Case-packing plants that palletize by hand want a palletizing robot arm with a vacuum gripper. It lifts one carton at a time from a conveyor and stacks it on 1,200 × 1,000 mm pallets on either side. Cartons measure about 350 × 250 × 180 mm and must stay level all the way. The arm works two shifts a day in a dry hall, up to 40 °C, among cardboard dust. If the power fails, neither arm nor carton may drop.

The cell builder supplies the control cabinet, a blower that draws 0.4 bar below the room through a 36 mm bore hose, and a floor frame made to the height each site needs. The frame has four M20 anchors on a 540 mm square. The tool face must follow ISO 9409-1-100-6-M8, so that customers can fit other grippers.

This is a middle-priced machine: it must cost clearly less than a general-purpose robot, but downtime costs the buyer more than the purchase does. The maker is a machine builder that buys castings and machines them. It cannot grind gear teeth and has no heat-treatment furnace.

| Target or limit | Value |
|---|---|
| Yearly volume | 300 |
| Load on the tool face, gripper included | 40 kg |
| Reach, swing axis to tool axis | at least 1,650 mm |
| Vertical travel, 1,200 mm out from the swing axis | at least 1,400 mm |
| Swing of the arm / turn of the tool | at least 280° / 450° |
| Speed: swing / arm joints / tool | 180 / 200 / 350 °/s |
| Repeatability | ±1 mm |
| Mass with gripper | at most 700 kg |
| Width of the body, arm straight ahead | at most 1,250 mm |
| Supply | 200 V three-phase, 6 kVA mean |

# The design

**What the arm has to withstand**

1. **Hardest stop.** I allow 25 m/s² at the load. The load's centre lies about 350 mm below the wrist pivot and 155 mm ahead of it. The wrist must therefore resist 40 × 25 × 0.35 + 40 × 9.81 × 0.155 ≈ 410 N·m without tipping the carton.

**Keeping the motors off the arm**

2. **Both arm drives sit on the shoulder axis.** The obvious alternative is a motor at the elbow. The same motor and reducer weigh at least 43 kg there and add 43 × 9.81 × 0.755 ≈ 320 N·m at the shoulder, more than the payload's own 296 N·m. Instead, a 340 mm crank and a rod move the forearm from the turret.

3. **Two 755 mm arms.** The angle between them stops at 155°, so reach is 195 + 2 × 755 × sin 77.5° + 155 = 1,824 mm.

4. **Rods keep the tool level.** A fifth motor at the wrist would add mass, a brake and a cable, and would have to hold the 410 N·m. Two passive parallelograms do it with no control. Their ears stand 24° below and 42° above level, so no rod comes nearer than 29° to its dead centre. Level ears would bring the lower rod within 5° of it and take the upper one through it. The lower rod's shortest lever is 165 × sin 29° = 80 mm, which gives 5.1 kN; I use 6 kN to include the wrist. The upper rod's is 110 × sin 30° = 55 mm, so the same moment puts 8.7 kN in it.

5. **The drive rod** has a shortest lever of 340 × sin 29° = 165 mm. Peak torque of 3,500 N·m puts 21 kN in it, or about 22 MPa in its fluted section of some 970 mm². It is ductile iron.

6. **Iron for the main links behind the elbow, aluminium beyond it.** Turret, lower arm and crank are ductile iron, for stiffness. The forearm is A356, estimated at 30 kg. In iron it would weigh some 50 kg more and add 370 N·m at the shoulder, which would use up the rated torque.

**Torque, axis by axis**

7. **Shoulder.** An estimated 110 kg hangs at the elbow and the lower arm weighs 70 kg: 110 × 9.81 × 0.755 + 70 × 9.81 × 0.3 ≈ 1,020 N·m. The drive gives 1,400 rated and 3,500 peak. Its motor gives 15 N·m through a 105:1 cycloidal reducer, and 3,500 rpm / 105 is 200 °/s. The 20 N·m brake holds 2,100 N·m.

8. **Forearm.** About 530 N·m by the same count. It gets the same drive, so there is one set of spares.

9. **Swing.** With an estimated 300 kg·m² at full stretch, 2,500 N·m peak gives 8 rad/s², so full speed takes 0.4 s.

10. **Tool.** Even with all 40 kg placed 270 mm off the axis (2.9 kg·m²), 200 N·m peak reaches 350 °/s in about 0.1 s.

**A hollow waist for cables and vacuum**

11. Hoses looped round the outside would sweep the whole swing and catch on cartons. Cables and a 38 mm vacuum pipe therefore rise through an 80 mm bore. The motor stands beside the axis and drives through a 26:78 spur pair.

12. The pair comes before the reducer. Its 0.30 mm of play then shrinks through 33.8:1 to 0.17 mm at full reach. Placed after the reducer, it would show as 5.6 mm.

13. We cannot grind teeth, so both gears are finish-hobbed from quenched and tempered 42CrMo4.

**Running past the end of travel**

14. Rubber buffers small enough to fit between the cheeks would not take a full-speed blow. Five slugs of pure aluminium, 20 × 25 mm, and one of 15 × 30 do so by flattening. Peak torque at 150 mm loads one to 3,500 / 0.15 / 314 ≈ 74 MPa, below the 130 MPa at which it flows. A flattened slug is replaced.

**Holding a carton**

15. Eleven 80 mm cups seal on about 74 mm each: 11 × 4,300 mm² × 0.04 N/mm² = 1.9 kN. The gripper takes about 15 kg of the payload. A 25 kg carton lifted at 25 m/s² needs 0.87 kN. Stopped sideways as hard, it hangs on friction of about 0.5 and needs 25 × (9.81 + 25 / 0.5) = 1.5 kN. Cardboard calls for twofold safety, so the controller keeps such a carton to 0.5 × (1,900 / 2 / 25 − 9.81) = 14 m/s² sideways, less half of any upward acceleration at the same moment, which holds the swing below its target at full reach; a stop on the brakes has to be checked against it.

16. The release valve sucks when unpowered, and a non-return flap holds the vacuum if the blower stops. Cardboard leaks, so the flap only delays the fall: the gripper also needs a catch that springs under the carton when the power fails. Its mass comes off the carton's 25 kg, and it needs room between cartons: four abreast fill the pallet's 1,000 mm, so it must close from their ends, where three in a row leave 1,200 − 3 × 350 = 150 mm. A rotary union round the tool flange keeps the hose from winding up. Two sensors confirm the carton, because self-closing cups can show vacuum without one.

**How it is made at 300 a year**

- Links, turret and base: sand castings, machined only where something fits. Dies would not pay at this volume. Walls are drafted 1.5°, and machined faces carry 3 mm of stock.
- Forearm, wrist housing and lower levelling rod: bought already treated to T6, as we have no furnace.
- Shoulder seats: ground in pairs in one holding on turret and lower arm, and true to its journal on the crank, so that the crank's second bearing does not fight the reducer.
- Pins, shafts and sleeves: turned, and ground where a fit is close.
- Brackets and guides: laser-cut and bent.
- Encoder caps: moulded.
- Bought: reducers, stators, rotors, brakes, encoders, bearings, seals, rotary union, valve, cups and connectors.

**Cables and hose**

- Waist cables twist over half a metre or more between the base's strain relief and clips on the turret.
- The harness runs inside the lower arm, out to the elbow and along the forearm, and slides in a guide before the wrist.
- The vacuum hose starts from a swivel above the waist, so swinging does not twist it.

**Order of assembly**

1. Build the motors on the bench.
2. Screw the cable tube to the waist reducer, and the reducer to the base; add the centre gear, then lower the turret over it.
3. Fit hose post, swivel and vacuum pipe, then the waist motor.
4. Lower the arm and crank between the cheeks; push in the shoulder reducers from outside, then the motors.
5. Fit elbow plate and levelling rods, hang the forearm, push in the elbow shaft.
6. Pin the drive rod; fit the wrist and its motor.
7. Fit the connector plate and join up the cables, which are drawn in as the arm is built; grease, and set the zeros with an 8 mm pin.
8. Fit the gripper beam, then the leak-tested vacuum box.

In service, each motor comes off outward or upward, with its reducer left in place. It takes its brake with it, so the arm is propped first. The reducers have grease inlets and outlets.

**Check against the brief**

| Target | Verdict |
|---|---|
| 300 a year | met by the processes chosen |
| 40 kg on the tool face | not met: the wrist housing is too weak in fatigue, and still to be tested; holding torque met, on estimated masses, but the motors' mean torque over a full cycle, with acceleration, is still to be worked out; about 25 kg, less the catch, is left for the carton |
| Reach 1,650 mm | met, 1,824 mm |
| Vertical travel 1,400 mm | met, about 1,590 mm at 1,200 mm out |
| Swing 280°, tool 450° | met, 320° and 540° |
| 180 / 200 / 350 °/s | met without a carton, 207 / 200 / 358 at the motors' top speed; the arm joints have no margin; not met with a 25 kg carton at full reach, where 14 m/s² sideways allows a swing of only √(14 / 1.824) = 2.77 rad/s, or 159 °/s; this stays open: the grip must rise to 2 × 25 × (9.81 + 18 / 0.5) = 2.3 kN, for which the blower must draw about 0.5 bar, or the buyer must agree to the slower swing |
| ±1 mm | to be tested |
| 700 kg | met as drawn, 635 kg; the thicker wrist housing and the catch must stay within the other 65 kg |
| Width 1,250 mm | met, 1,102 mm over the motor caps |
| 6 kVA mean | to be tested; the motors' ratings add up to 14 kW, so the controller holds back the next move whenever the mean would pass 6 kVA |
| Tool face, anchors, blower hose | met: six M8 on a 100 mm circle, four 24 mm holes for M20 on a 540 mm square, a 37 mm tail for the 36 mm hose |
| Carton stays level | held by the rods; their play is to be tested |
| Two shifts a day in dust, up to 40 °C | to be tested; for the buyer's downtime, the life of bearings and reducers and the length of each repair must also be worked out |
| Nothing drops without power | brakes met on estimated masses; not met for the carton, which vacuum alone can't hold for good; how long the vacuum holds is to be tested, as it must last until the catch has closed |
| Middle price | not costed; parts and work must be added up and set against a general-purpose robot's price before release |

**Weak spots, all accepted but the first, third and fourth**

- The wrist housing is estimated at 61 MPa at rated torque, against a fatigue limit near 60. It needs a fatigue test first. This one I can't accept as it stands: the housing must be thickened where the stress peaks, to 60 / 1.5 = 40 MPa at most in the hardest daily stop, which takes more than rated torque, and the added mass counted in the arm's torques.
- The hobbed waist gears are estimated at 630 MPa at motor peak, against about 720 allowed.
- The harness has only 10 mm to spare with the lower arm right back, 0.78 m where 0.77 m is needed. That is too little to count on: its free length must grow, and its bow inside the arm be checked again.
- Pivot bearings have no nipples, and nothing yet shows that their first packing lasts. Its life at two shifts a day must be calculated, and nipples added if the bearings would outlast it.
- After a blow on a stop, the rod bearings need inspection as well as the slug.

The model below still has the thin wrist housing, the short harness and no catch; I won't release it until all three are put right and the open points above are settled. The sideways limit and the hold on mean power go with the arm to the cell builder, who sets both in the cabinet before the first carton is lifted.

design.py (build123d, millimetres) builds the pieces and their assembly, and ends with product, the parts list, where each made piece names the folder of its shop programs. Its other words: bodies: what moves as one, the first standing still; joins: how the copies of a body hold; joints: a tree, each at 0 in the pose drawn; stops: copies that meet at the end of a range; loops: pins that close a linkage; couples: gears, screws, belts and cables; cables: drawn only; order: each copy with the way it comes from, and how far; show: about six seconds of the product at work; stands: false if it is held, hung or bolted down; mounted: what a wall, door or bench holds; yearly: how many are made in a year; spec: the ratings, loads, sizes and flows of such a product; drives: what moves each axis; tools: tool points with their payload; tolerances: datums, sizes and fits that matter, by piece. Part 1 of 5:

FILE: design.py
"""Four-axis parallel-link case palletizer, 40 kg, with its vacuum gripper.

Links are drawn with X along the link, Y up or to the rear, and Z across the robot (away from the viewer).
Base, turret and gripper are drawn upright. Motors, reducers and turned pieces are drawn along Z.
"""

import functools
import math

from build123d import *


# ---------------------------------------------------------------- axes
SHOULDER_OUT, SHOULDER_UP = 195, 550
ARM = 755  # lower arm, upper arm and all three rods
CRANK, TAIL_ANGLE = 340, 176  # crank and tail; the tail's angle to the forearm
LOW_EAR, LOW_EAR_ANGLE = 165, -24  # first levelling loop
TOP_EAR, TOP_EAR_ANGLE = 110, 42  # second levelling loop
WRIST_OUT = 155  # from the wrist pivot to axis 4
LOWER_POSE, UPPER_POSE, TOOL_POSE = 83, -3, 14  # the arms above level; the gripper about its axis
DRIVE_LANE, TOP_LANE, LOW_LANE = -50, -81, -146  # mid-planes of the three rods
LOWER_ENDS, UPPER_ENDS, SPREAD = (5, 120), (-88, 12), (40, 155)  # travel of each arm above level, and of the angle between them
OVERRUN = 1  # degrees from the end of an arm's travel to its buffer

# ---------------------------------------------------------------- shop sizes
DRAFT, STOCK = 1.5, 3  # castings: degrees, and stock on machined faces
PITCH = {3: 0.5, 4: 0.7, 5: 0.8, 6: 1, 8: 1.25, 10: 1.5, 12: 1.75, 16: 2, 20: 2.5}
CLEAR = {3: 3.4, 4: 4.5, 5: 5.5, 6: 6.6, 8: 9, 10: 11, 12: 13.5, 16: 17.5, 20: 24}
LOOSE = 1.2  # over the screw, where bought parts or far holes need more room
HEAD = {3: 5.5, 4: 7, 5: 8.5, 6: 10, 8: 13, 10: 16, 12: 18}
DRILL_POINT, JIG_POINT = 140, 118
PRESS, SLIP, PILOT = 0.04, 0.04, 0.1  # on a shaft's diameter: over its hole (s6 in H7), under its hole, under a large register
SEAT = 0.01  # a bearing's shaft is so much larger than it (k5), and its housing so much smaller (M7)
ALLOY_PRESS, SLIDE = 0.06, 0.01  # a large steel seat over its bore in aluminium; a shaft under the cones that a nut sets (h6)
CLOSE = 0.02  # play of a pilot or sleeve that centres something
TRACK, BUSH_OVER = 0.05, 0.05  # a seal's track is so much under size, and passes a press seat untouched; a bush's bore so much over, as its press closes it by 0.035
DOWEL_D, DOWEL_L = 8, 16  # dowels, and the pin that sets each axis to its zero
DOWEL_SLOT = 1  # a carrier's dowel hole is so much longer toward the axis: the pilot centres, and the dowel only clocks
RING_CORD, RING_GROOVE, RING_RECESS = 3, (4.2, 2.4), 8  # O-rings: cord, the groove's width and depth, a recess's diameter over its pilot
GASKET_T, GASKET_SET = 1, 0.8  # flat gaskets, free and as tightened
CLAMPING_D = 7  # holes by which a casting is screwed to the machine's table

# ---------------------------------------------------------------- rod ends, all six alike
ROD_BEARING = (25, 52, 18)  # spherical roller bearing 22205
EYE_R, EYE_HALF, EYE_SEAL_D, ROD_SEAL_W = 38, 17, 45, 6
CIRCLIPS = {35: (37, 1.6, 1.5), 52: (55, 2.15, 2), 72: (75, 2.65, 2.5)}  # DIN 472, by bore: the groove's diameter and width, the ring's thickness
PIN_D, CAP_D, CAP_T, PIN_HEAD_T = 32, 76, 7, 5
ANCHOR_HEAD_D, ANCHOR_PCD, ANCHOR_FLAT = 68, 50, 21  # the turret's pin slides in (h6 in H7) and two screws hold it; a flat on its head clears the motor flange
EAR_FACE, EAR_BACK, FORK_HALF = 21, 39, 43  # from the rod's mid-plane
EAR_PCD = 56  # three screws draw an overhung pin's head against its ear
THRUST_T, FORK_THRUST_T = 2.5, 3  # acetal washers keep the rods from rolling on their spherical bearings

# ---------------------------------------------------------------- shoulder
CHEEK_R, CHEEK_IN, CHEEK_OUT, CHEEK_RECESS_D = 173, 168, 245, 292
HUB_FACE, CARRIER_FACE, HUB_R = 165, 160, 100
MOTOR_FLANGE_RIM, MOTOR_FLANGE_NECK_D, MOTOR_FLANGE_TOP_D, GREASE_PCD = 22, 224, 204, 180
CRANK_BEARING, CRANK_SEAL = (80, 125, 22), (95, 125, 12)  # 6016
COAXIAL = 0.02  # the two seats on the shoulder axis of turret, lower arm and crank: 0.03 off in all, where the 6016 (C4, in a G7 seat) floats 0.04
CRANK_FACE, CRANK_BEARING_AT, CRANK_FLOAT, CRANK_PLUG_AT = -64, -47, 1, -66
DRAIN_ANGLE, ARM_DRAIN_AT, CRANK_DRAIN_AT = 120, 150, -122  # grease leaves each reducer on its output side, through the hub
ZERO_R, ARM_ZERO_ANGLE, ARM_ZERO_FACE, CRANK_ZERO_FACE = 155, 20, 128, -130  # a pin through each cheek finds the lower arm upright and the forearm level

# ---------------------------------------------------------------- stops of axes 2 and 3, between the cheeks
# Each is a slug of pure aluminium, which flows at 130 MPa. The drive's peak leaves it whole (75 MPa); a blow at full speed and load (600 J) upsets it by 11 mm
# at 73 kN at most, and it is then renewed. All links have room for that overrun.
CRUSH, CRANK_CRUSH = (20, 25), (15, 30)  # diameter and height; the thinner one, under the crank's end, takes 420 J in 14 mm at 42 kN
CRUSH_STUD, CRUSH_NECK, CRUSH_SEAT_D = (8, 11), (6.2, 3), 28
ARM_HEEL_R, HEEL_R, ARM_HEEL_BACK, CRANK_HEEL_BACK = 150, 154, 25, 46  # each hub's heel meets its buffer so far under and behind the shoulder axis
STOP_LANE, CRANK_STOPS, ARM_HEEL = -85, (-113, -67), (-54, 22)  # mid-plane of the crank's buffers; near and far side of its stops, and of the arm's heel
DOG_ANGLE, DOG_HALF, DOG_SEAT = -12, 17, -58  # the lower arm's dog, whose two buffers limit the angle between the arms
DOG_D, DOG_SHANK_D, DOG_SHANK, DOG_FLANGE_D, DOG_PCD, DOG_BOSS_R = 44, 56, 48, 90, 72, 48
HEEL_RIB = [(-126, 40, 4), (44, 124, 4), (-90, 140, 4)]  # inside the arm's hub: it leads a blow on the heel past the harness slot to the reducer
RIB_HAUNCH, HAUNCH_AT = [(-74, 40, 8), (14, 83, 8), (-2, 120, 8), (-96, 80, 8)], 80  # joins that rib to the reducer's boss, whose riser feeds the heel through it
ROD_REBATE = (112, -31)  # in the arm's near rear edge, for the drive rod's overrun

# ---------------------------------------------------------------- lower arm
LOWER_WALL, LOWER_HUB_R, LOWER_HUB_FAR, HEAD_R, HEAD_HALF = 12, 128, 114, 62, 60
LOWER_ROWS = [  # x, front, rear, near, far, front radius, rear radius
    (0, -122, 122, -56, 108, 24, 24),
    (100, -160, 112, -56, 108, 26, 24),
    (195, -174, 88, -56, 106, 30, 22),
    (285, -176, 48, -56, 100, 32, 20),
    (385, -171, 24, -56, 88, 32, 20),
    (510, -158, 20, -56, 67, 30, 20),
    (635, -120, 24, -56, 57, 26, 20),
    (700, -82, 40, -55, 55, 20, 18),
    (755, -54, 54, -54, 54, 16, 16),
]
STOP_LUG = (205, -224)  # where the arm meets its buffer
PAD_AT, PAD_SCREWS, PAD_HOLE_D = (274, -32), 62, 44  # covered core hole on the near side
PAD_FEEDER = (224, 46, 40)  # x, length, width: the thick wall round the dog runs on to that pad, and feeds it as it freezes
HARNESS_EXIT, GROMMET_HOLE, GROMMET_D = (475, -34), 50, 60
WINDOW_AT, WINDOW_R, WINDOW_SPAN = (330, -60), 27, 70  # core window on the far side
HARNESS_LANE, HUB_SLOT_W, HUB_SLOT_ENDS = 60, 48, (134, 270)  # the harness enters by a slot round the hub, and bends near the shoulder axis

# ---------------------------------------------------------------- elbow
ELBOW_BEARING, ELBOW_SEAL = (50, 80, 20), (60, 80, 7)  # 32010
ELBOW_ABUTMENT, WRIST_ABUTMENT, CAGE_ROOM = 72, 55, 4  # behind each cup the bore is relieved for the cage
HEAD_BEARING_AT = 31
PLATE_HUB_R, PLATE_HUB, PLATE_BEARINGS_AT, PLATE_WEB = 55, (-156, -64), (-128, -93), 17
HOOD_NEAR, HOOD_FAR, NEAR_BOSS_IN, FAR_BOSS_OUT = -189, 86, -161, 90
HOOD_NEAR_IN, HOOD_FAR_IN, HOOD_OPEN, HOOD_LIP = -177, 66, -130, 136
ROOF_SLOT = (-14, 160, -98)  # lets the plate's lower ear through when the arm points down
ELBOW_NUT, WRIST_NUT = (50, 70, 11), (35, 52, 8)  # KM10, KM7
ELBOW_BUSH, WRIST_BUSH, SETTING_WALL = (70, 20), (55, 16), 3  # diameter and length of the steel bush in each fork's far ear; wall of the rings between the cones
CUP_R, CUP_BORE_R, CUP_TOP, CUP_NOTCH, CUP_RING_T, CUP_PCD = 95, 57, -243, 46, 5, 152

# ---------------------------------------------------------------- upper arm
UPPER_PARTING, UPPER_WALL, TAIL_R, NOSE_R, NOSE_HALF = -20, 9, 50, 54, 36
UPPER_ROWS = [  # x, underside, top, near, far, lower radius, upper radius
    (-339, -20, 68, -90, -10, 8, 10),
    (-290, -4, 98, -102, 0, 8, 14),
    (-250, 6, 122, -124, 16, 8, 18),
    (-166, 14, 151, -173, 59, 8, 22),
    (-110, -8, 162, HOOD_NEAR, 78, 8, 22),
    (-50, -30, 168, HOOD_NEAR, HOOD_FAR, 8, 22),
    (60, -28, 171, HOOD_NEAR, HOOD_FAR, 8, 22),
    (130, 6, 170, HOOD_NEAR, HOOD_FAR, 8, 22),
    (192, 26, 168, HOOD_NEAR, 85, 8, 22),
    (207, 26, 167, -175, 81, 8, 22),
    (222, 26, 166, -100, 75, 10, 22),
    (252, 24, 164, -61, 66, 14, 22),
    (353, 12, 155, -55, 55, 18, 24),
    (452, -2, 128, -50, 50, 18, 22),
    (552, -18, 93, -44, 44, 16, 20),
    (660, -34, 62, -36, 36, 14, 14),
    (755, -47, 47, -33, 33, 12, 12),
]
HOOD_ROWS = [  # the room under the hood
    (-282, HOOD_OPEN, 86, -88, -12, 8, 10),
    (-250, HOOD_OPEN, 106, -106, 0, 10, 12),
    (-212, HOOD_OPEN, 120, -128, 20, 10, 14),
    (-166, HOOD_OPEN, 138, -159, 45, 10, 14),
    (-110, HOOD_OPEN, 150, HOOD_NEAR_IN + 1, HOOD_FAR_IN - 1, 10, 12),
    (-50, HOOD_OPEN, 157, HOOD_NEAR_IN, HOOD_FAR_IN, 10, 12),
    (60, HOOD_OPEN, 160, HOOD_NEAR_IN, HOOD_FAR_IN, 10, 12),
    (158, HOOD_OPEN, 157, HOOD_NEAR_IN, HOOD_FAR_IN, 10, 12),  # from here the far wall blends into the forearm's floor
    (176, HOOD_OPEN, 157, HOOD_NEAR_IN, 60, 10, 12),
    (183, HOOD_OPEN, 157, HOOD_NEAR_IN, 46, 10, 12),
]
FOREARM_ROWS = [  # the room in the forearm
    (170, 38, 150, -50, 62, 10, 14),
    (252, 34, 152, -50, 50, 10, 14),
    *[(x, y0 + UPPER_WALL, y1 - UPPER_WALL, z0 + UPPER_WALL, z1 - UPPER_WALL, r0 - 6, r1 - 6) for x, y0, y1, z0, z1, r0, r1 in UPPER_ROWS[-5:-1]],
    (698, -30, 46, -26, 26, 8, 8),
]
FOREARM_WINDOW, LEAD_IN_AT = (590, 28), (590, 4, -46)  # core window on the far side, and the gripper lead's gland behind the harness
TAIL_CLAMP_AT, TAIL_CLAMP_SEATS, CLAMP_SEAT_D = (-250, 70), (-119, 12), 16  # flats cast into the tail's sloping sides, where the clamping holes start
HOSE_CLAMPS_AT, HOOD_PAD_TOP = (88, 162), 173
NOSE_PAD, NOSE_PAD_TOP = (674, 62, 62), 76  # x, length, width
OUTLET_AT, OUTLET_BEND = (670, 22, 58), 26  # the conduit's elbow stands on the far side, so that the conduit passes the wrist motor by 29 mm with the arm right down
OUTLET_CORE_D = 11  # its boss is cored, and so freezes with the wall
STALK_AT, STALK_SCREWS, STALK_LEAN, STALK_LENGTH, STALK_W, STALK_T, STALK_R = (656, -16), (22, 36), 32, 181, 30, 6, 10
HARNESS_CLAMPS_AT = [(146, 42, HOOD_NEAR - STOCK, 12), (178, 42, HOOD_NEAR - STOCK, 12), (640, 20, -64, 32)]  # x, y, face, height of the boss

# ---------------------------------------------------------------- crank, rods
CRANK_PARTING, CRANK_EYE_R = -78, 48
CRANK_ROWS = [
    (0, -93, 93, -150, -68, 14, 14),
    (120, -73, 73, -141, -68, 14, 14),
    (205, -59, 59, -122, -67, 14, 14),
    (250, -54, 54, -108, -44, 14, 14),
    (288, -50, 50, -96, -14, 12, 12),
    (340, -43, 43, -90, -10, 10, 10),
]
DRIVE_ROD_HALF, DRIVE_ROD_T, DRIVE_ROD_WEB = 25, 30, 10
LOW_ROD_T, TOP_ROD_T = 30, 22  # across the robot; the lower rod's bow loads it in bending
LOW_ROD_BOW = [(0, 0, 26), (70, 24, 22), (145, 39, 20), (300, 36, 21), (520, 24, 21), (690, 6, 20), (ARM, 0, 25)]  # x, bow, half width
TOP_ROD_BOW = [(0, 0, 24), (70, 0, 18), (380, 0, 19), (685, 0, 18), (ARM, 0, 24)]

# ---------------------------------------------------------------- wrist
WRIST_BEARING, WRIST_SEAL, NOSE_BEARING_AT = (35, 62, 18), (45, 62, 7), 9  # 32007
WRIST_CHEEK_R, WRIST_CHEEK_IN, WRIST_CHEEK_OUT = 64, 40, 60
DRUM_R, DRUM_BOTTOM, DRUM_TOP, WRIST_EAR_R = 86, -88, -18, 47
WRIST_GREASE_DOWN, WRIST_GREASE_PAD, WRIST_GREASE_FACE = 43, 56, 88
EAR_WEB_L, EAR_BRACE_TOP, EAR_BRACE_T, EAR_BRACE_R = 90, -17, 18, 16  # two webs box the ear to the cheek; the upper one, the brace, blends into it under the harness
WRIST_CLIP_AT, WRIST_CLIP_LUG = (146, -15, -113), (40, 24)  # the clip that holds the harness's end, on a lug ahead of the ear
WRIST_PINS_FACE, WRIST_ZERO_R, WRIST_ZERO_ANGLE = -81, 118, 205  # a pin through the gripper's beam, or through a gauge on the flange, finds the zero of axis 4
TOOL_D, TOOL_PCD, TOOL_RECESS_D, TOOL_RECESS, TOOL_T, TOOL_PILOT = 125, 100, 63, 6, 30, 4  # ISO 9409-1-100-6-M8

# ---------------------------------------------------------------- waist and base
BASE_TOP, BASE_DECK, BASE_WALL, BASE_BORE_D = 185, 32, 18, 150
BASE_R, BASE_SHOULDER_R, BASE_SHOULDER_UP, BASE_NECK_R = 236, 212, 140, 140
ANCHOR_SQUARE, FOOT_R, FOOT_T = 540, 48, 32
PANEL_AT, PANEL_W, PANEL_H, PANEL_UP, PANEL_T = 300, 310, 140, 84, 5
BOX_TOP = 164
TURRET_BOTTOM, TURRET_TOP, TURRET_R, TURRET_TOP_R = 260, 354, 188, 150
YOKE_BOTTOM, YOKE_TOP = 276, 318
WAIST_MODULE, PINION_TEETH, GEAR_TEETH, GEAR_AT, GEAR_W = 2.5, 26, 78, 304, 20
GEAR_PCD, GEAR_FLANGE_D, BACKLASH = 140, 160, 0.15
WAIST_MOTOR_OUT, WAIST_MOTOR_ANGLE = WAIST_MODULE * (PINION_TEETH + GEAR_TEETH) / 2, 60
GEAR_BEARING, GEAR_BEARING_AT, GEAR_FLOAT, TUBE_SEAL = (105, 130, 13), 327, 0.5, (90, 110, 8)  # two 6821: the gear stands on the one that comes in the reducer's carrier, and the turret's floats
TUBE_BORE, TUBE_FLANGE_D, TUBE_FLANGE_T, TUBE_PCD, TUBE_TOP = 84, 128, 6, 116, 366
LINER_BORE, LINER_LIP_D, LINER_LIP, LINER_BELL, LINER_GRIP = 80, 98, 8, 7, 30
CASE_SCREW_SEAT = 338  # both rings of waist screws go in from above
WAIST_DRAIN_ANGLE, WAIST_DRAIN_R, WAIST_DRAIN_UP, DRAIN_D = 142, 168, 171, 8
SEAT_RINGS = (163, 221)  # O-rings between carrier and base, inside and outside the circle of screws, dowel and drain
WAIST_ZERO_AT, WAIST_ZERO_LUG = (212, -71), (266, 294)  # a pin through the turret's lug into the base
STOP_R, STOP_PIN_D, STOP_PIN_IN, STOP_PIN_OUT = 250, 36, 48, 86  # a blow at full speed bends this mild steel pin, which takes up 1.5 kJ at about 50 kN; pin and buffer are then renewed
BASE_LUG, STOP_BUFFER_AT = (92, 44, 218), (242, 195)  # cast on the base: length, width, top; x and z of its buffers
ARM_BUFFER_AT, CRANK_BUFFER_AT = (-416, 0, 314), (92, -78, 424)
BUFFER_POSTS, POST_RIB = [(30, 60), (56, 54)], (115, 18)  # length and width of the arm's and the crank's post; reach and thickness of the two ribs behind the arm's
BUFFER_D, BUFFER_H, BUFFER_STUD = 40, 30, 12
PAIR_CLIPS_AT, PAIR_CLIP_UP = [(28, -112, -60), (-54, 112, -90), (-46, -112, -80)], 406  # x, y, turn of the clips for each large motor's two cables
DECK_CLIP_AT = (-92, 92, 390)  # where the arm harness begins
HOSE_POST_ANGLE, HOSE_POST_R, HOSE_POST_SCREWS = -10, 54, (86, 106)
WAIST_SWIVEL, WAIST_SWIVEL_UP, WAIST_SWIVEL_SCREWS = (54, 44), 486, (12, 32)  # on the waist's axis, between the standing pipe and the hose
PIPE_D, PIPE_WALL, PIPE_R, PIPE_KINK = 38, 1.5, 76, 160  # the vacuum pipe up the waist; its second bend lines it up with the port
PORT_HOSE = 90  # from the port to the pipe, which ends inside the base's skirt
CONNECTOR, CONNECTOR_CUT, CONNECTOR_SCREWS, LEVER_W = (113, 43), (82, 35), (103, 32), 57  # housing size 16B, on the panel
CONNECTORS_X, CONNECTOR_PITCH = -88, 66
CONNECTORS_AT = [(CONNECTORS_X, way * CONNECTOR_PITCH / 2) for way in (1, -1)]
RELIEF, RELIEF_SCREWS, RELIEF_POST = (88, 48, 15), 76, 80  # the strain relief behind the connectors
BATTERY_BOX, BATTERY_CUT, BATTERY_SCREWS, BATTERY_AT, CELL = 84, 62, 72, (96, -10), (26, 50)  # C cells
PORT_AT, EARTH_AT, BOARD_AT, BOARD, BOARD_SCREWS, BOARD_PLUGS, STANDOFF = (14, -14), (66, 42), (6, 38), (72, 24, 1.6), 64, 22, 10

# ---------------------------------------------------------------- hoses and gripper
HOSE_D, HOSE_BORE, HARNESS_D, CONDUIT_D, HOSE_CLAMP_UP = 42, 36, 34, 28, 32
POWER_CABLE, WRIST_CABLE, SIGNAL_CABLE = 14, 8, 6
SPIGOT_D, SPIGOT_FLANGE_D, SPIGOT_FLANGE_T, SPIGOT_PCD, SPIGOT_H, CUFF = 37, 72, 5, 60, 38, (47, 36)
BEAD_D, BEAD_W = 39, 6  # at the end of each hose tail
BEAM, BEAM_END_W, BEAM_RECESS = (540, 140, 12), 72, 3
POST_D, POST_H, POSTS, POST_BOSS_D = 25, 86, (236, 70), 22
LID, TRAY_H, TRAY_FLOOR, TRAY_RIM, TRAY_SCREW_X = (450, 240, 8), 32, 8, 14, (-205, -84, 84, 205)
LID_R, WINDOW_CORNER = 14, 8
CUP_D, CUP_H, CUP_GRID = 80, 26, (84, 82)  # eleven cups hold 1.9 kN at 0.4 bar
GUIDE_AT, GUIDE_DROP, GUIDE_W, GUIDE_T, GUIDE_SCREWS = 270, 205, 60, 5, (212, 242)
GUIDE_LEG, SHOE_SCREWS, SHOE_LIFT, SHOE_PIN, SHOE_PLAY = 125, (63, 113), 58, (8, 6), 0.4  # each guide's shoe rides up on a neighbouring carton
VALVE_AT, VALVE, SWITCH_AT = (-25, 82), (80, 64, 41), (84, -88)
SENSOR_X, SENSOR_D, SENSOR_IN, SENSOR_OUT, SENSOR_BOSS_D = 150, 12, 36, 8, 26  # a sensor looks down through the vacuum box at each end of the carton
PORT_D, VALVE_RING_D, LINK_TAIL = 32, 43, 22
SWIVEL_D, SWIVEL_BORE, SWIVEL_JOINT, SWIVEL_TOP = 204, 150, 13, 50  # the rotary union round the tool flange, from the flange's face
SWIVEL_INLET, SWIVEL_GLAND, SWIVEL_PIN, SWIVEL_PIN_L = (40, 112), (70, -92), (-73, 82), 32  # on its fixed ring
SWIVEL_OUTLET, SWIVEL_LEADS = (-25, 95), [(-25, -87), (5, -90), (35, -84), (-48, -79)]  # on its turning ring
CARTON = (350, 250, 180)


class Large:
    """Servo motor of axes 1 to 3, from its flange face."""

    side, corner, pilot, pilot_h, pcd, screw, plate = 148, 72, 110, 6, 165, 10, 14
    stack_at, stack, bore, gap, coil_d, coil_h, register = 49, 90, 82, 0.8, 118, 17, 126
    tooth, waves, wave_t = 12, 5, 0.5
    web_at, brake_at, brake_h, brake_d, brake_pcd, brake_screw, brake_screw_l = 161, 181, 30, 104, 90, 6, 40
    rear_end, cap_end, cap_wall, cap_screw, socket_at, power_d = 215, 251, 3, 4, 194, 40
    front, rear, seal = (35, 72, 17), (25, 52, 15), (35, 50, 7)  # 6207, 6205
    front_at, rotor_seat, stub_d, stub, key, end_screw, brake_shaft = 6, 40, 28, 34, (8, 7, 22), 8, 22
    collar, front_fit = 7, 0.02  # the front bearing's seat: its length past the ring, for the circlip; both fits leave 0.009 to 0.027 of the C4 clearance
    tie, tie_at, tie_l, tie_sunk, lead, amps = 6, (23, 66), 120, 59, 3.2, 40


class Small:
    """Servo motor of axis 4."""

    side, corner, pilot, pilot_h, pcd, screw, plate = 96, 46, 70, 5, 104, 6, 8
    stack_at, stack, bore, gap, coil_d, coil_h, register = 29, 30, 46, 0.5, 68, 9, 74
    tooth, waves, wave_t = 7, 3, 0.4
    web_at, brake_at, brake_h, brake_d, brake_pcd, brake_screw, brake_screw_l = 70, 82, 20, 60, 51, 3, 25
    rear_end, cap_end, cap_wall, cap_screw, socket_at, power_d = 108, 133, 2, 3, 93, 17
    front, rear, seal = (17, 35, 10), (12, 28, 8), (17, 28, 5)  # 6003, 6001
    front_at, rotor_seat, stub_d, stub, key, end_screw, brake_shaft = 4, 19, 14, 20, (5, 5, 10), 4, 11
    collar, front_fit = 5, 0.01  # both fits leave 0.004 to 0.019 of the C4 clearance
    tie, tie_at, tie_l, tie_sunk, lead, amps = 4, (13, 42), 80, 5, 1.8, 12


ENCODER_D, ENCODER_H, ENCODER_PCD, ENCODER_SHAFT, ENCODER_HUB, SIGNAL_D = 36, 16, 44, 8, 7, 12
ENCODER_PILOT, PILOT_H = 30, 1.5  # the brake is centred in the rear shield, and the encoder in the brake
PLUGS = {12: (12, 1, 12, 34), 17: (16, 1.5, 16, 44), 40: (25, 1.5, 28, 90)}  # by size: the socket's thread and pitch, its height, and the plug's
SLOTS, SLOT_MOUTH, TOOTH_TIP = 12, 2, 1  # the stators' half-closed slots
WAVE_ROOM, WAVE_BITE = 2, 0.2  # the washer that loads a motor's floating rear bearing


class Shoulder:
    """Cycloidal reducer of axes 2 and 3, size 160, from its carrier's face."""

    carrier_d, carrier_h, centre_d, carrier_pcd, carrier_screw, head_at, ring_d = 176, 84, 40, 150, 12, 70, 169
    carrier_angles = [group + step for group in (60, 180, 300) for step in (-17, 0, 17)]
    dowel, case_angles = (75, 0), range(0, 360, 30)
    case_d, flange_d, pcd, screw, start, seat, top, end = 228, 280, 250, 12, 9, 45, 69, 79
    pins, pin_r, pin_d, throw, disc_at, disc_t, ball = 40, 96, 6, 1.5, 30, 12, 11
    cranks, crank_r, cam_d, journal_d, post = 3, 54, 38, 24, (60, 84, 25)
    module, sun, planet, gear_at, gear_w, motor_at = 2, 15, 39, 86, 12, 140


class Waist:
    """Hollow cycloidal reducer of axis 1, size 200."""

    carrier_d, carrier_h, centre_d, carrier_pcd, carrier_screw, head_at, ring_d = 232, 92, 94, 196, 12, 78, 103
    carrier_angles = [group + step for group in (60, 180, 300) for step in (-24, -8, 8, 24)]
    dowel, case_angles = (98, 22), [angle for angle in range(0, 360, 30) if angle != WAIST_MOTOR_ANGLE]
    case_d, flange_d, pcd, screw, start, seat, top, end = 280, 345, 316, 12, 8, 45, 75, 90
    pins, pin_r, pin_d, throw, disc_at, disc_t, ball = 52, 124, 6, 1.5, 32, 14, 12
    cranks, crank_r, cam_d, journal_d, post = 3, 93, 38, 24, (68, 110, 30)
    module, sun, planet, gear_at, gear_w = 2, 57, 36, 94, 12


class Wrist:
    """Cycloidal reducer of axis 4, size 20."""

    carrier_d, carrier_h, centre_d, carrier_pcd, carrier_screw, head_at, ring_d = 84, 58, 16, 48, 8, None, 31
    carrier_angles = [group + step for group in (90, 270) for step in (-40, 0, 40)]
    dowel, case_angles = (35, 0), [22.5 + 45 * k for k in range(8)]
    case_d, flange_d, pcd, screw, start, seat, top, end = 108, 145, 127, 6, 6, 12, 26, 56
    pins, pin_r, pin_d, throw, disc_at, disc_t, ball = 40, 46, 3, 0.8, 22, 9, 6
    cranks, crank_r, cam_d, journal_d, post = 2, 24, 20, 12, (17, 37, 42)
    module, sun, planet, gear_at, gear_w, motor_at = 1, 20, 28, 60, 7, 96


# ================================================================ shapes
def polar(r, angle):
    return r * math.cos(math.radians(angle)), r * math.sin(math.radians(angle))


def lean(depth):
    return abs(depth) * math.tan(math.radians(DRAFT))


def top(z, x=0, y=0):
    """A place on a face that looks along +Z."""
    return Pos(x, y, z)


def under(z, x=0, y=0):
    """A place on a face that looks along -Z."""
    return Pos(x, y, z) * Rot(180, 0, 0)


def facing_to(way, x, y, z):
    """A place on a face that looks along +X, -X, +Y or -Y."""
    return Pos(x, y, z) * {"+X": Rot(0, 90, 0), "-X": Rot(0, -90, 0), "+Y": Rot(-90, 0, 0), "-Y": Rot(90, 0, 0)}[way]


def radial(r, angle, z):
    """A place on a face that looks away from the Z axis."""
    return Rot(0, 0, angle) * facing_to("+X", r, 0, z)


def circle_of(d, count, start=0):
    return [Pos(*polar(d / 2, start + 360 * k / count)) for k in range(count)]


def corners_of(length, width):
    return [Pos(x * length / 2, y * width / 2) for x in (-1, 1) for y in (-1, 1)]


def belt(wheels):
    """The face inside a belt laid anticlockwise round wheels (x, y, r); a negative r makes a hollow."""
    normals = [math.atan2(b[1] - a[1], b[0] - a[0]) - math.acos((a[2] - b[2]) / math.dist(a[:2], b[:2])) for a, b in zip(wheels, wheels[1:] + wheels[:1])]
    on = lambda wheel, angle: (wheel[0] + wheel[2] * math.cos(angle), wheel[1] + wheel[2] * math.sin(angle))
    edges = []
    for k, wheel in enumerate(wheels):
        way = math.copysign(1, wheel[2])
        middle = normals[k - 1] + way * (way * (normals[k] - normals[k - 1]) % math.tau) / 2
        edges.append(Edge.make_three_point_arc(on(wheel, normals[k - 1]), on(wheel, middle), on(wheel, normals[k])))
        edges.append(Edge.make_line(on(wheel, normals[k]), on(wheels[(k + 1) % len(wheels)], normals[k])))
    return Face(Wire(edges))


def slab(wheels, z0, z1, mid=None, edge=(4, 4), draft=DRAFT):
    """A cast plate inside a belt, drafted both ways from mid, with rounded edges at z0 and z1."""
    mid = (z0 + z1) / 2 if mid is None else mid
    outline = belt(wheels).moved(Pos(0, 0, mid))
    with BuildPart() as plate:
        for z in (z0, z1):
            if z != mid:
                extrude(outline if z > mid else -outline, abs(z - mid), taper=draft)
        for end, radius in zip((0, -1), edge):
            if radius:
                fillet(plate.faces().sort_by(Axis.Z)[end].edges(), radius)
    return plate.part


def revolved(points, rounds=()):
    """A solid of revolution about Z from its half section (r, z); rounds: (index of a corner, radius)."""
    with BuildPart() as solid:
        with BuildSketch(Plane.XZ) as half:
            with BuildLine():
                Polyline(*points, close=True)
            make_face()
            for index, radius in rounds:
                if radius:
                    fillet(half.vertices().sort_by_distance((*points[index], 0))[0], radius)
        revolve(axis=Axis.Z)
    return solid.part


def hub(r, z0, z1, mid=None, edge=(4, 4), at=(0, 0)):
    """A cast boss, drafted both ways from mid."""
    mid = (z0 + z1) / 2 if mid is None else mid
    side = [(r - lean(z - mid), z) for z in sorted({z0, mid, z1})]
    return revolved([(0, z0), *side, (0, z1)], [(1, edge[0]), (len(side), edge[1])]).moved(Pos(*at))


def section(x, y0, y1, z0, z1, r0, r1, mid):
    """Poles of the outline across X: y0 to y1 wide at the parting, drafted toward z0 and z1, with radii r0 at y0 and r1 at y1."""
    corners = []
    for y, way, z, r in ((y1, 1, z1, r1), (y0, -1, z1, r0), (y0, -1, z0, r0), (y1, 1, z0, r1)):
        up, r = math.copysign(1, z - mid), min(r, 0.8 * abs(z - mid))
        tip = y - way * lean(z - mid)
        corner = [Vector(x, tip + way * lean(r), z - up * r), Vector(x, tip, z), Vector(x, tip - way * r, z)]
        corners += corner if way * up > 0 else corner[::-1]
    return [Vector(x, y1, mid), *corners[:6], Vector(x, y0, mid), *corners[6:], Vector(x, y1, mid)]


def body(rows, mid=0):
    """A smooth cast body along X, lofted through rows (x, y0, y1, z0, z1, r0, r1) without overshoot, and parted at z = mid."""
    steps = [math.hypot(b[0] - a[0], max(abs(v - u) for u, v in zip(a[1:5], b[1:5]))) for a, b in zip(rows, rows[1:])]
    rates = [[(v - u) / h for u, v in zip(a, b)] for a, b, h in zip(rows, rows[1:], steps)]
    slopes = [rates[0], *([2 * p * q / (p + q) if p * q > 0 else 0 for p, q in zip(a, b)] for a, b in zip(rates, rates[1:])), rates[-1]]
    sides = [(0, 2), (1, 4), (3, 5), (4, 7), (6, 8), (7, 9), (8, 11), (10, 12), (11, 14), (13, 15)]  # straights and corners in turn
    weights = {2: [1, 1], 3: [1, math.sqrt(0.5), 1]}
    along = lambda k, way: section(*(v + way * s for v, s in zip(rows[k], slopes[k])), mid)
    skin = []
    for k, h in enumerate(steps):
        nets = [along(k, 0), along(k, h / 3), along(k + 1, -h / 3), along(k + 1, 0)]
        skin += [Face.make_bezier_surface([net[a:b] for net in nets], [weights[b - a]] * 4) for a, b in sides]
    for end in (along(0, 0), along(-1, 0)):
        skin.append(Face(Wire([Edge.make_bezier(*end[a:b], weights=weights[b - a]) for a, b in sides])))
    return Solid(Shell(skin)).fix()


def stepped(start, *steps, edge=0.5, inside=False):
    """The contour (r, z) of a shaft or bore through steps (diameter, z where it ends), with its outer corners chamfered."""
    out, points, z = -1 if inside else 1, [], start
    for k, (d, end) in enumerate(steps):
        rises = [out * (d - steps[j][0]) / 2 if 0 <= j < len(steps) else math.inf for j in (k - 1, k + 1)]
        first, last = (min(edge, rise) for rise in rises)
        points += [(d / 2 - out * first, z), (d / 2, z + first)] if first > 0.1 else [(d / 2, z)]
        points += [(d / 2, end - last), (d / 2 - out * last, end)] if last > 0.1 else [(d / 2, end)]
        z = end
    return points


def turned(outer, inner=None):
    """A turned piece between an outer and an inner contour, both with z rising."""
    return revolved([*outer, *(inner[::-1] if inner else [(0, outer[-1][1]), (0, outer[0][1])])])


def tube(bore, outside, z0, z1, edge=0.0):
    return turned(stepped(z0, (outside, z1), edge=edge), stepped(z0, (bore, z1), edge=edge, inside=True) if bore else None)


# ================================================================ machined features
# Each is cut at the active places, into a face that looks along the place's Z, and is noted for the machinist.
FEATURES = []


def machine(kind, cutter, **sizes):
    FEATURES.append(dict(kind=kind, places=Locations((0, 0, 0)).locations, **sizes))
    add(cutter, mode=Mode.SUBTRACT)


def point_of(d, angle=DRILL_POINT):
    return d / 2 / math.tan(math.radians(angle / 2))


def faced(d, stock=8):
    """A round flat: all that stands above the place is taken off."""
    machine("face", tube(0, d, 0, stock), d=d, stock=stock)


def flat(length, width, stock=8):
    """A pad milled right across."""
    machine("flat", Solid.make_box(length, width, stock).moved(Pos(-length / 2, -width / 2)), length=length, width=width, stock=stock)


def bored(d, depth, lead=1.0, fit=True):
    """A flat-bottomed or through bore with its lead-in."""
    mouth = [(d / 2, -lead), (d / 2 + lead, 0)] if lead else [(d / 2, 0)]
    machine("bore", revolved([(0, -depth), (d / 2, -depth), *mouth, (0, 0)]), d=d, depth=depth, lead=lead, fit=fit)


def spigot(d, height, outer, lead=1.0):
    """A round seat that is left standing, from its end face down to its shoulder."""
    mouth = [(d / 2 - lead, 0), (d / 2, -lead)] if lead else [(d / 2, 0)]
    machine("spigot", revolved([*mouth, (d / 2, -height), (outer / 2, -height), (outer / 2, 0)]), d=d, height=height, outer=outer, lead=lead)


def grooved(bore):
    """A circlip groove in a bore, from the place upward."""
    d, width, _ = CIRCLIPS[bore]
    machine("groove", tube(0, d, 0, width), d=d, width=width, bore=bore)


def drilled(d, depth, sink=0.0, point=DRILL_POINT):
    """A drilled hole, its full diameter to depth; sink: the diameter of a 90 degree countersink."""
    mouth = [(d / 2, (d - sink) / 2), (sink / 2, 0)] if sink else [(d / 2, 0)]
    machine("drill", revolved([(0, -depth - point_of(d, point)), (d / 2, -depth), *mouth, (0, 0)]), d=d, depth=depth, sink=sink)


def reamed(d, depth):
    pilot, deep = d - 0.2, depth + 0.5
    points = [(0, -deep - point_of(pilot)), (pilot / 2, -deep), (pilot / 2, -depth), (d / 2, -depth), (d / 2, -0.5), (d / 2 + 0.5, 0), (0, 0)]
    machine("ream", revolved(points), d=d, depth=depth, pilot=pilot, deep=deep)


def clamping_hole(depth):
    machine("clamp", tube(0, CLAMPING_D, -depth, 0), d=CLAMPING_D, depth=depth)


def tapped(d, depth, pitch=None, deep=None):
    """A thread to depth, in a hole drilled two pitches deeper, or to deep."""
    pitch = pitch or PITCH[d]
    core, deep = round(d - pitch + 0.01, 1), deep or depth + 2 * pitch
    machine("tap", revolved([(0, -deep - point_of(core)), (core / 2, -deep), (core / 2, -depth), (d / 2, -depth), (d / 2, 0), (0, 0)]),
            d=d, depth=depth, pitch=pitch, core=core, deep=deep)


def keyseat(width, length, depth):
    """A slot with round ends, along the place's X."""
    with BuildPart() as slot:
        with BuildSketch():
            SlotOverall(length, width)
        extrude(amount=-depth)
    machine("slot", slot.part, width=width, length=length, depth=depth)


# ================================================================ castings
# Each has an outside (the pattern), rooms (the cores), a blank (as it leaves the sand) and its machining.
def oval(at, span, r):
    return [(at[0] - span / 2, at[1], r), (at[0] + span / 2, at[1], r)]


def rounded_box(at, length, width, r):
    return [(at[0] + x * (length / 2 - r), at[1] + y * (width / 2 - r), r) for x, y in ((1, -1), (1, 1), (-1, 1), (-1, -1))]


def case_screws(reducer):
    return [Pos(*polar(reducer.pcd / 2, angle)) for angle in reducer.case_angles]


def carrier_screws(reducer):
    return [Pos(*polar(reducer.carrier_pcd / 2, angle)) for angle in reducer.carrier_angles]


def carrier_dowel(reducer):
    return Pos(*polar(*reducer.dowel))


def cup_seat(size, depth, abutment):
    """The seat of a tapered roller bearing's cup, with room behind it for the cage."""
    bored(size[1] - SEAT, depth)
    with Locations(top(-depth)):
        bored(abutment, CAGE_ROOM, 0, False)


def bush_seat(bush, sleeve_d, ear):
    """A fork's far ear: the bush stops on a lip, which the sleeve passes."""
    bored(*bush)
    with Locations(top(-bush[1])):
        bored(sleeve_d + 2, ear - bush[1] + 2, 0, False)


def crush_thread():
    tapped(CRUSH_STUD[0], CRUSH_STUD[1] + 2)


def carrier_seat():
    """Pilot, dowel hole and nine threads for a shoulder reducer's carrier."""
    faced(2 * HUB_R + 4)
    bored(Shoulder.carrier_d, HUB_FACE - CARRIER_FACE)
    with Locations([top(CARRIER_FACE - HUB_FACE) * at for at in carrier_screws(Shoulder)]):
        tapped(12, 25)
    with Locations(top(CARRIER_FACE - HUB_FACE) * carrier_dowel(Shoulder)):
        reamed(DOWEL_D, DOWEL_L / 2 + 1)


def head_screw_hole():
    """For a countersunk M6 through a pin's head."""
    drilled(CLEAR[6], PIN_HEAD_T + 1, 13.6)


def ear_seat():
    """Bore and three threads for an ear pin."""
    ear = EAR_BACK - EAR_FACE + STOCK
    bored(PIN_D, ear + 1)
    with Locations(circle_of(EAR_PCD, 3)):
        tapped(6, ear + 3)


# ---------------------------------------------------------------- lower arm
DOG = Rot(0, 0, DOG_ANGLE) * Pos(HEEL_R, 0)
DOG_FLATS = [radial(DOG_HALF, angle, STOP_LANE) for angle in (90, -90)]
DOG_PADS, DOG_SCREWS = [DOG * at for at in DOG_FLATS], circle_of(DOG_PCD, 2)
HEEL_TURN = Rot(0, 0, 270 - LOWER_ENDS[1] - OVERRUN)
ARM_DRAIN = radial(HUB_R + 2 - lean(ARM_DRAIN_AT - LOWER_HUB_FAR), DRAIN_ANGLE, ARM_DRAIN_AT)


@functools.cache
def lower_arm_outside():
    with BuildPart() as arm:
        add(body(LOWER_ROWS))
        add(hub(LOWER_HUB_R, -HEAD_HALF - STOCK, LOWER_HUB_FAR, 0, (6, 20)))
        add(hub(HUB_R + 2, LOWER_HUB_FAR - 10, HUB_FACE + STOCK, LOWER_HUB_FAR - 10, (0, 3)))
        add(hub(HEAD_R, -HEAD_HALF - STOCK, HEAD_HALF + STOCK, 0, at=(ARM, 0)))
        x, y = STOP_LUG
        add(slab([(x - 12, y + 14, 14), (x + 12, y + 14, 14), (x + 52, -176, 8), (x - 62, -168, 8)], -24, 24, edge=(6, 6)))
        add(slab(rounded_box(PAD_AT, PAD_SCREWS + 26, PAD_SCREWS + 26, 12), -HEAD_HALF - STOCK, -48, -48, (2, 0)))
        add(hub(GROMMET_D / 2 + 2, -HEAD_HALF - STOCK, -48, -48, (2, 0), HARNESS_EXIT))
        heel = [(70, -88, 8), (ARM_HEEL_R - 5, -ARM_HEEL_BACK - 24, 10), (ARM_HEEL_R + 7, -ARM_HEEL_BACK - 4, 4), (100, -ARM_HEEL_BACK - 8, 8)]  # passes the waist swivel by 6
        add(slab(heel, *ARM_HEEL, 0, (2, 2)).moved(HEEL_TURN))
        add(hub(DOG_BOSS_R - 2, DOG_SEAT - STOCK, -48, -48, (2, 0)).moved(DOG))
        add(hub(14, 98, ARM_ZERO_FACE, 98, (0, 2), polar(ZERO_R, ARM_ZERO_ANGLE)))
        add(rod_rebate(), mode=Mode.SUBTRACT)
    return arm.part


def rod_rebate():
    y, z = ROD_REBATE
    return slab(rounded_box((0, y + 30), 2 * HEEL_R, 60, 20), -70, z, -70, (0, 4))


def hub_slot(more=0):
    first, last = ((*polar(LOWER_HUB_R + 12, angle), 22 + more) for angle in HUB_SLOT_ENDS)
    return [first, (0, 0, LOWER_HUB_R + 30 + more), last]


@functools.cache
def lower_arm_room():
    """The hollow with the openings that carry its core."""
    w = LOWER_WALL
    rows = [(x, y0 + w + 1, y1 - w - 1, z0 + w, z1 - w, r0 - 8, r1 - 8) for x, y0, y1, z0, z1, r0, r1 in LOWER_ROWS[:7]] + [(685, -76, 20, -43, 43, 12, 10)]
    with BuildPart() as room:
        add(body(rows))
        add(hub(LOWER_HUB_R - w - 1, -40, LOWER_HUB_FAR - w - 2, 0, (10, 12)))
        add(hub(80, -70, -20, -70, (0, 6)), mode=Mode.SUBTRACT)
        for at, length, width in (((HEEL_R, -30), 2 * DOG_BOSS_R + 24, 340), ((PAD_FEEDER[0], PAD_AT[1]), *PAD_FEEDER[1:])):  # the wall is thicker round the dog
            add(slab(rounded_box(at, length, width, 12), -70, -36, -70, (0, 6)), mode=Mode.SUBTRACT)
        add(hub(DOG_BOSS_R, -70, DOG_SEAT + DOG_SHANK, -70, (0, 8)).moved(DOG), mode=Mode.SUBTRACT)
        add(slab(HEEL_RIB, -70, LOWER_HUB_FAR, -70, (0, 0), 0), mode=Mode.SUBTRACT)
        add(slab(RIB_HAUNCH, HAUNCH_AT, LOWER_HUB_FAR, LOWER_HUB_FAR, (6, 0)), mode=Mode.SUBTRACT)
        add(hub(DOG_SHANK_D / 2 - STOCK, -90, 0, 0, (0, 0)).moved(DOG))
        add(hub(52, 80, 132, 80, (0, 10)))
        add(hub(CRANK_BEARING[1] / 2 - 8, -100, 10, 10, (0, 0)))
        add([hub(PAD_HOLE_D / 2, -90, -30, -30, (0, 0), at) for at in (PAD_AT, HARNESS_EXIT)])
        add(slab(oval(WINDOW_AT, WINDOW_SPAN, WINDOW_R), 60, 135, 60, (0, 0)))
        add(slab(hub_slot(), HARNESS_LANE - HUB_SLOT_W / 2, HARNESS_LANE + HUB_SLOT_W / 2, edge=(16, 16)))
    return room.part


def head_core(r, z0, z1, mid, at=(0, 0)):
    """A round core through a boss, with a print at each end."""
    return hub(r, z0 - 25, z1 + 25, mid, (0, 0), at)


def lower_arm_cores():
    return [lower_arm_room(), head_core(33, -HEAD_HALF, HEAD_HALF, 0, (ARM, 0))]


def make_lower_arm():
    with BuildPart() as arm:
        add(lower_arm_outside())
        add(lower_arm_cores(), mode=Mode.SUBTRACT)
        with Locations(top(HUB_FACE)):
            carrier_seat()
        with Locations(top(CARRIER_FACE)):
            bored(HUB_R, 1, 0, False)  # relief for the grinding wheel
        with Locations(under(-HEAD_HALF)):
            faced(2 * HUB_R + 10)
            bored(CRANK_BEARING[1] + SLIP, HEAD_HALF + CRANK_BEARING_AT + CRANK_BEARING[2] + CRANK_FLOAT)  # G7: the two reducers set its place
        with Locations(top(HEAD_HALF, ARM), under(-HEAD_HALF, ARM)):
            faced(2 * HEAD_R + 2)
            cup_seat(ELBOW_BEARING, HEAD_HALF - HEAD_BEARING_AT, ELBOW_ABUTMENT)
        with Locations(under(-HEAD_HALF, *PAD_AT)):
            flat(PAD_SCREWS + 30, PAD_SCREWS + 30)
            with Locations(corners_of(PAD_SCREWS, PAD_SCREWS)):
                tapped(8, 19)
        with Locations(under(-HEAD_HALF, *HARNESS_EXIT)):
            faced(GROMMET_D + 8)
            bored(GROMMET_HOLE, LOWER_WALL + 7, fit=False)
        with Locations(DOG * under(DOG_SEAT)):
            faced(2 * DOG_BOSS_R + 4)
            bored(DOG_SHANK_D, DOG_SHANK + 2)
            with Locations(DOG_SCREWS):
                tapped(6, 17)
        with Locations(top(ARM_ZERO_FACE, *polar(ZERO_R, ARM_ZERO_ANGLE))):
            reamed(DOWEL_D, DOWEL_L)
        with Locations(top(CARRIER_FACE, *polar(15, DRAIN_ANGLE))):
            drilled(DRAIN_D, CARRIER_FACE - ARM_DRAIN_AT + 5, point=JIG_POINT)
        with Locations(ARM_DRAIN):
            tapped(10, 12, 1, HUB_R - 13)
        with Locations(top(24, STOP_LUG[0], -200), top(60, 640, -45), under(-58, 640, -45)):
            clamping_hole(54)
    return arm.part


def dog_contour():
    return stepped(STOP_LANE - CRUSH_SEAT_D / 2 - 3, (DOG_D, DOG_SEAT - PIN_HEAD_T), (DOG_FLANGE_D, DOG_SEAT), (DOG_SHANK_D - SLIDE, DOG_SEAT + DOG_SHANK), edge=1)


def make_dog():
    """Its shank bears the blow in the lower arm's boss, and two screws hold and clock it; each spot face carries a buffer."""
    with BuildPart() as dog:
        add(turned(dog_contour()))
        with Locations(DOG_FLATS):
            faced(CRUSH_SEAT_D + 1)
            crush_thread()
        with Locations([under(DOG_SEAT - PIN_HEAD_T) * at for at in DOG_SCREWS]):
            head_screw_hole()
    return dog.part


# ---------------------------------------------------------------- upper arm
TAIL_AT = polar(CRANK, TAIL_ANGLE)


def top_pad(x, y, z, length, width, depth):
    """A pad on the arm's back, left as cast."""
    return slab(rounded_box((0, 0), length, width, 12), -depth, 0, -depth, (0, 2)).moved(facing_to("+Y", x, y, z))

@functools.cache
def upper_arm_outside():
    mid = UPPER_PARTING
    with BuildPart() as arm:
        add(body(UPPER_ROWS, mid))
        add(hub(CUP_R + lean(CUP_TOP - mid), CUP_TOP - STOCK, FAR_BOSS_OUT + STOCK, mid, (4, 8)))
        add(hub(TAIL_R, DRIVE_LANE - FORK_HALF - STOCK, DRIVE_LANE + FORK_HALF + STOCK, mid, at=TAIL_AT))
        add(hub(NOSE_R, -NOSE_HALF - STOCK, NOSE_HALF + STOCK, mid, at=(ARM, 0)))
        add(top_pad(sum(HOSE_CLAMPS_AT) / 2, HOOD_PAD_TOP, mid, 116, 40, 10))
        add(top_pad(NOSE_PAD[0], NOSE_PAD_TOP, 0, *NOSE_PAD[1:], 32))
        for x, y, z, height in HARNESS_CLAMPS_AT:
            add(hub(13, z - STOCK, z + height, z + height, (2, 0), (x, y)))
        x, y, z = LEAD_IN_AT
        add(hub(14, z - STOCK, z + UPPER_WALL, z + UPPER_WALL, (2, 0), (x, y)))
        x, y, z = OUTLET_AT
        add(hub(15, NOSE_HALF - 6, z + STOCK, NOSE_HALF - 6, (0, 2), (x, y)))
        add(hub(CUP_BORE_R + 2, CUP_TOP - 10, HOOD_NEAR - STOCK, CUP_TOP - 10, (0, 3)), mode=Mode.SUBTRACT)
        add(slab(oval((CUP_R - 10, 0), CUP_R - 20, CUP_NOTCH / 2 + 1), CUP_TOP - 10, HOOD_NEAR - 8, CUP_TOP - 10, (0, 8)), mode=Mode.SUBTRACT)
        near, far = TAIL_CLAMP_SEATS
        with Locations(under(near, *TAIL_CLAMP_AT), top(far, *TAIL_CLAMP_AT)):
            add(hub(CLAMP_SEAT_D / 2, 0, CLAMP_SEAT_D, CLAMP_SEAT_D, (2, 0)), mode=Mode.SUBTRACT)
    return arm.part


def fork_slot(wheels, mid):
    """The gap of a fork for the drive rod."""
    return slab(wheels, DRIVE_LANE - EAR_FACE, DRIVE_LANE + EAR_FACE, mid, (0, 0))


@functools.cache
def upper_arm_room():
    """Hood, rod window and hollow forearm."""
    mid = UPPER_PARTING
    with BuildPart() as room:
        add(body(HOOD_ROWS, mid))
        add(hub(52, HOOD_NEAR_IN - 10, NEAR_BOSS_IN, HOOD_NEAR_IN - 10, (0, 4)), mode=Mode.SUBTRACT)
        add(slab(rounded_box((240, (HOOD_LIP + HOOD_OPEN + 14) / 2), 180, HOOD_LIP - HOOD_OPEN - 14, 12), HOOD_NEAR_IN + 1, TOP_LANE + 16, TOP_LANE + 16, (6, 0)))
        x0, x1, z = ROOF_SLOT
        add(slab(rounded_box(((x0 + x1) / 2, HOOD_LIP + 28), x1 - x0, 90, 12), HOOD_NEAR_IN + 2, z, z, (6, 0)))
        add(body(FOREARM_ROWS, mid / 2))
        add(slab(oval(FOREARM_WINDOW, 50, 17), 10, 75, 10, (0, 0)))
        add(tube(0, OUTLET_CORE_D, 10, 75).moved(Pos(*OUTLET_AT[:2])))
    return room.part


def upper_arm_cores():
    x, y = TAIL_AT
    slot = fork_slot([(x - 30, y + 30, 55), (x - 40, y - 60, 40), (x + 90, y - 70, 20), (x + 40, y + 56, 24)], DRIVE_LANE + EAR_FACE)
    return [upper_arm_room(), slot, head_core(25, -NOSE_HALF, NOSE_HALF, UPPER_PARTING, (ARM, 0))]


def fork_bores(x, y):
    """Both ears of a fork, bored in line."""
    with Locations(under(DRIVE_LANE - FORK_HALF, x, y)):
        faced(2 * TAIL_R + 2, 20)
        bored(PIN_D, 2 * FORK_HALF + 0.5)
    with Locations(top(DRIVE_LANE + FORK_HALF, x, y)):
        faced(2 * TAIL_R + 2, 20)


def make_upper_arm():
    with BuildPart() as arm:
        add(upper_arm_outside())
        add(upper_arm_cores(), mode=Mode.SUBTRACT)
        with Locations(under(CUP_TOP)):
            faced(2 * CUP_R + 6)
            with Locations(circle_of(CUP_PCD, 4, 45)):
                tapped(6, 14)
        with Locations(under(HOOD_NEAR)):
            faced(100)
            bored(ELBOW_SEAL[0], NEAR_BOSS_IN - HOOD_NEAR + 2)
        with Locations(top(FAR_BOSS_OUT)):
            faced(2 * CUP_R + 12)
            bush_seat(ELBOW_BUSH, ELBOW_SEAL[0], FAR_BOSS_OUT - HOOD_FAR_IN)
        fork_bores(*TAIL_AT)
        with Locations(top(NOSE_HALF, ARM), under(-NOSE_HALF, ARM)):
            faced(2 * NOSE_R + 2)
            cup_seat(WRIST_BEARING, NOSE_HALF - NOSE_BEARING_AT, WRIST_ABUTMENT)
        with Locations([under(z, x, y) for x, y, z, _ in HARNESS_CLAMPS_AT]):
            faced(30)
            tapped(8, 19)
        with Locations(under(LEAD_IN_AT[2], *LEAD_IN_AT[:2])):
            faced(32)
            tapped(16, 12, 1.5, 20)
        with Locations([facing_to("+Y", x, HOOD_PAD_TOP, UPPER_PARTING) for x in HOSE_CLAMPS_AT]):
            tapped(8, 19)
        with Locations([facing_to("+Y", STALK_AT[0] + x, NOSE_PAD_TOP, STALK_AT[1]) for x in STALK_SCREWS]):
            tapped(6, 12)
        with Locations(Pos(OUTLET_AT)):
            faced(32)
            tapped(16, 14, 1.5, 36)
        with Locations(top(55, 440, 40), under(-55, 440, 40)):
            clamping_hole(80)
        near, far = TAIL_CLAMP_SEATS
        with Locations(under(near, *TAIL_CLAMP_AT), top(far, *TAIL_CLAMP_AT)):
            clamping_hole(20)
    return arm.part


# ---------------------------------------------------------------- crank
CRANK_DRAIN = radial(HUB_R - lean(CRANK_DRAIN_AT - CRANK_PARTING + 10), DRAIN_ANGLE, CRANK_DRAIN_AT)


def crank_stops():
    """The flank that meets the dog with the arms folded, and the heel that meets it with them stretched; the heel's back meets the turret's buffer."""
    folded, stretched = (DOG_ANGLE + 180 - TAIL_ANGLE - spread for spread in (SPREAD[0] - OVERRUN, SPREAD[1] + OVERRUN / 2))
    down, r = 270 - TAIL_ANGLE - UPPER_ENDS[0] + OVERRUN, 6
    tip, root, face, back = HEEL_R + CRUSH[0] - r, HEEL_R - CRUSH[0], DOG_HALF + CRUSH[1] + r, CRANK_HEEL_BACK - r
    corner = lambda angle, out, across: (*tuple((Rot(0, 0, angle) * Pos(out, across)).position)[:2], r)
    return [[corner(folded, 100, face), corner(folded, tip, face), corner(folded, tip - 20, face + 44)],
            [corner(down, 60, -back), corner(down, tip, -back), corner(stretched, tip, -face), corner(stretched, 110, -face)],
            [corner(down, 44, -back - 38), corner(down, root, 1 - back), corner(stretched, root, -face - 1), corner(stretched, 88, 28 - face)]]
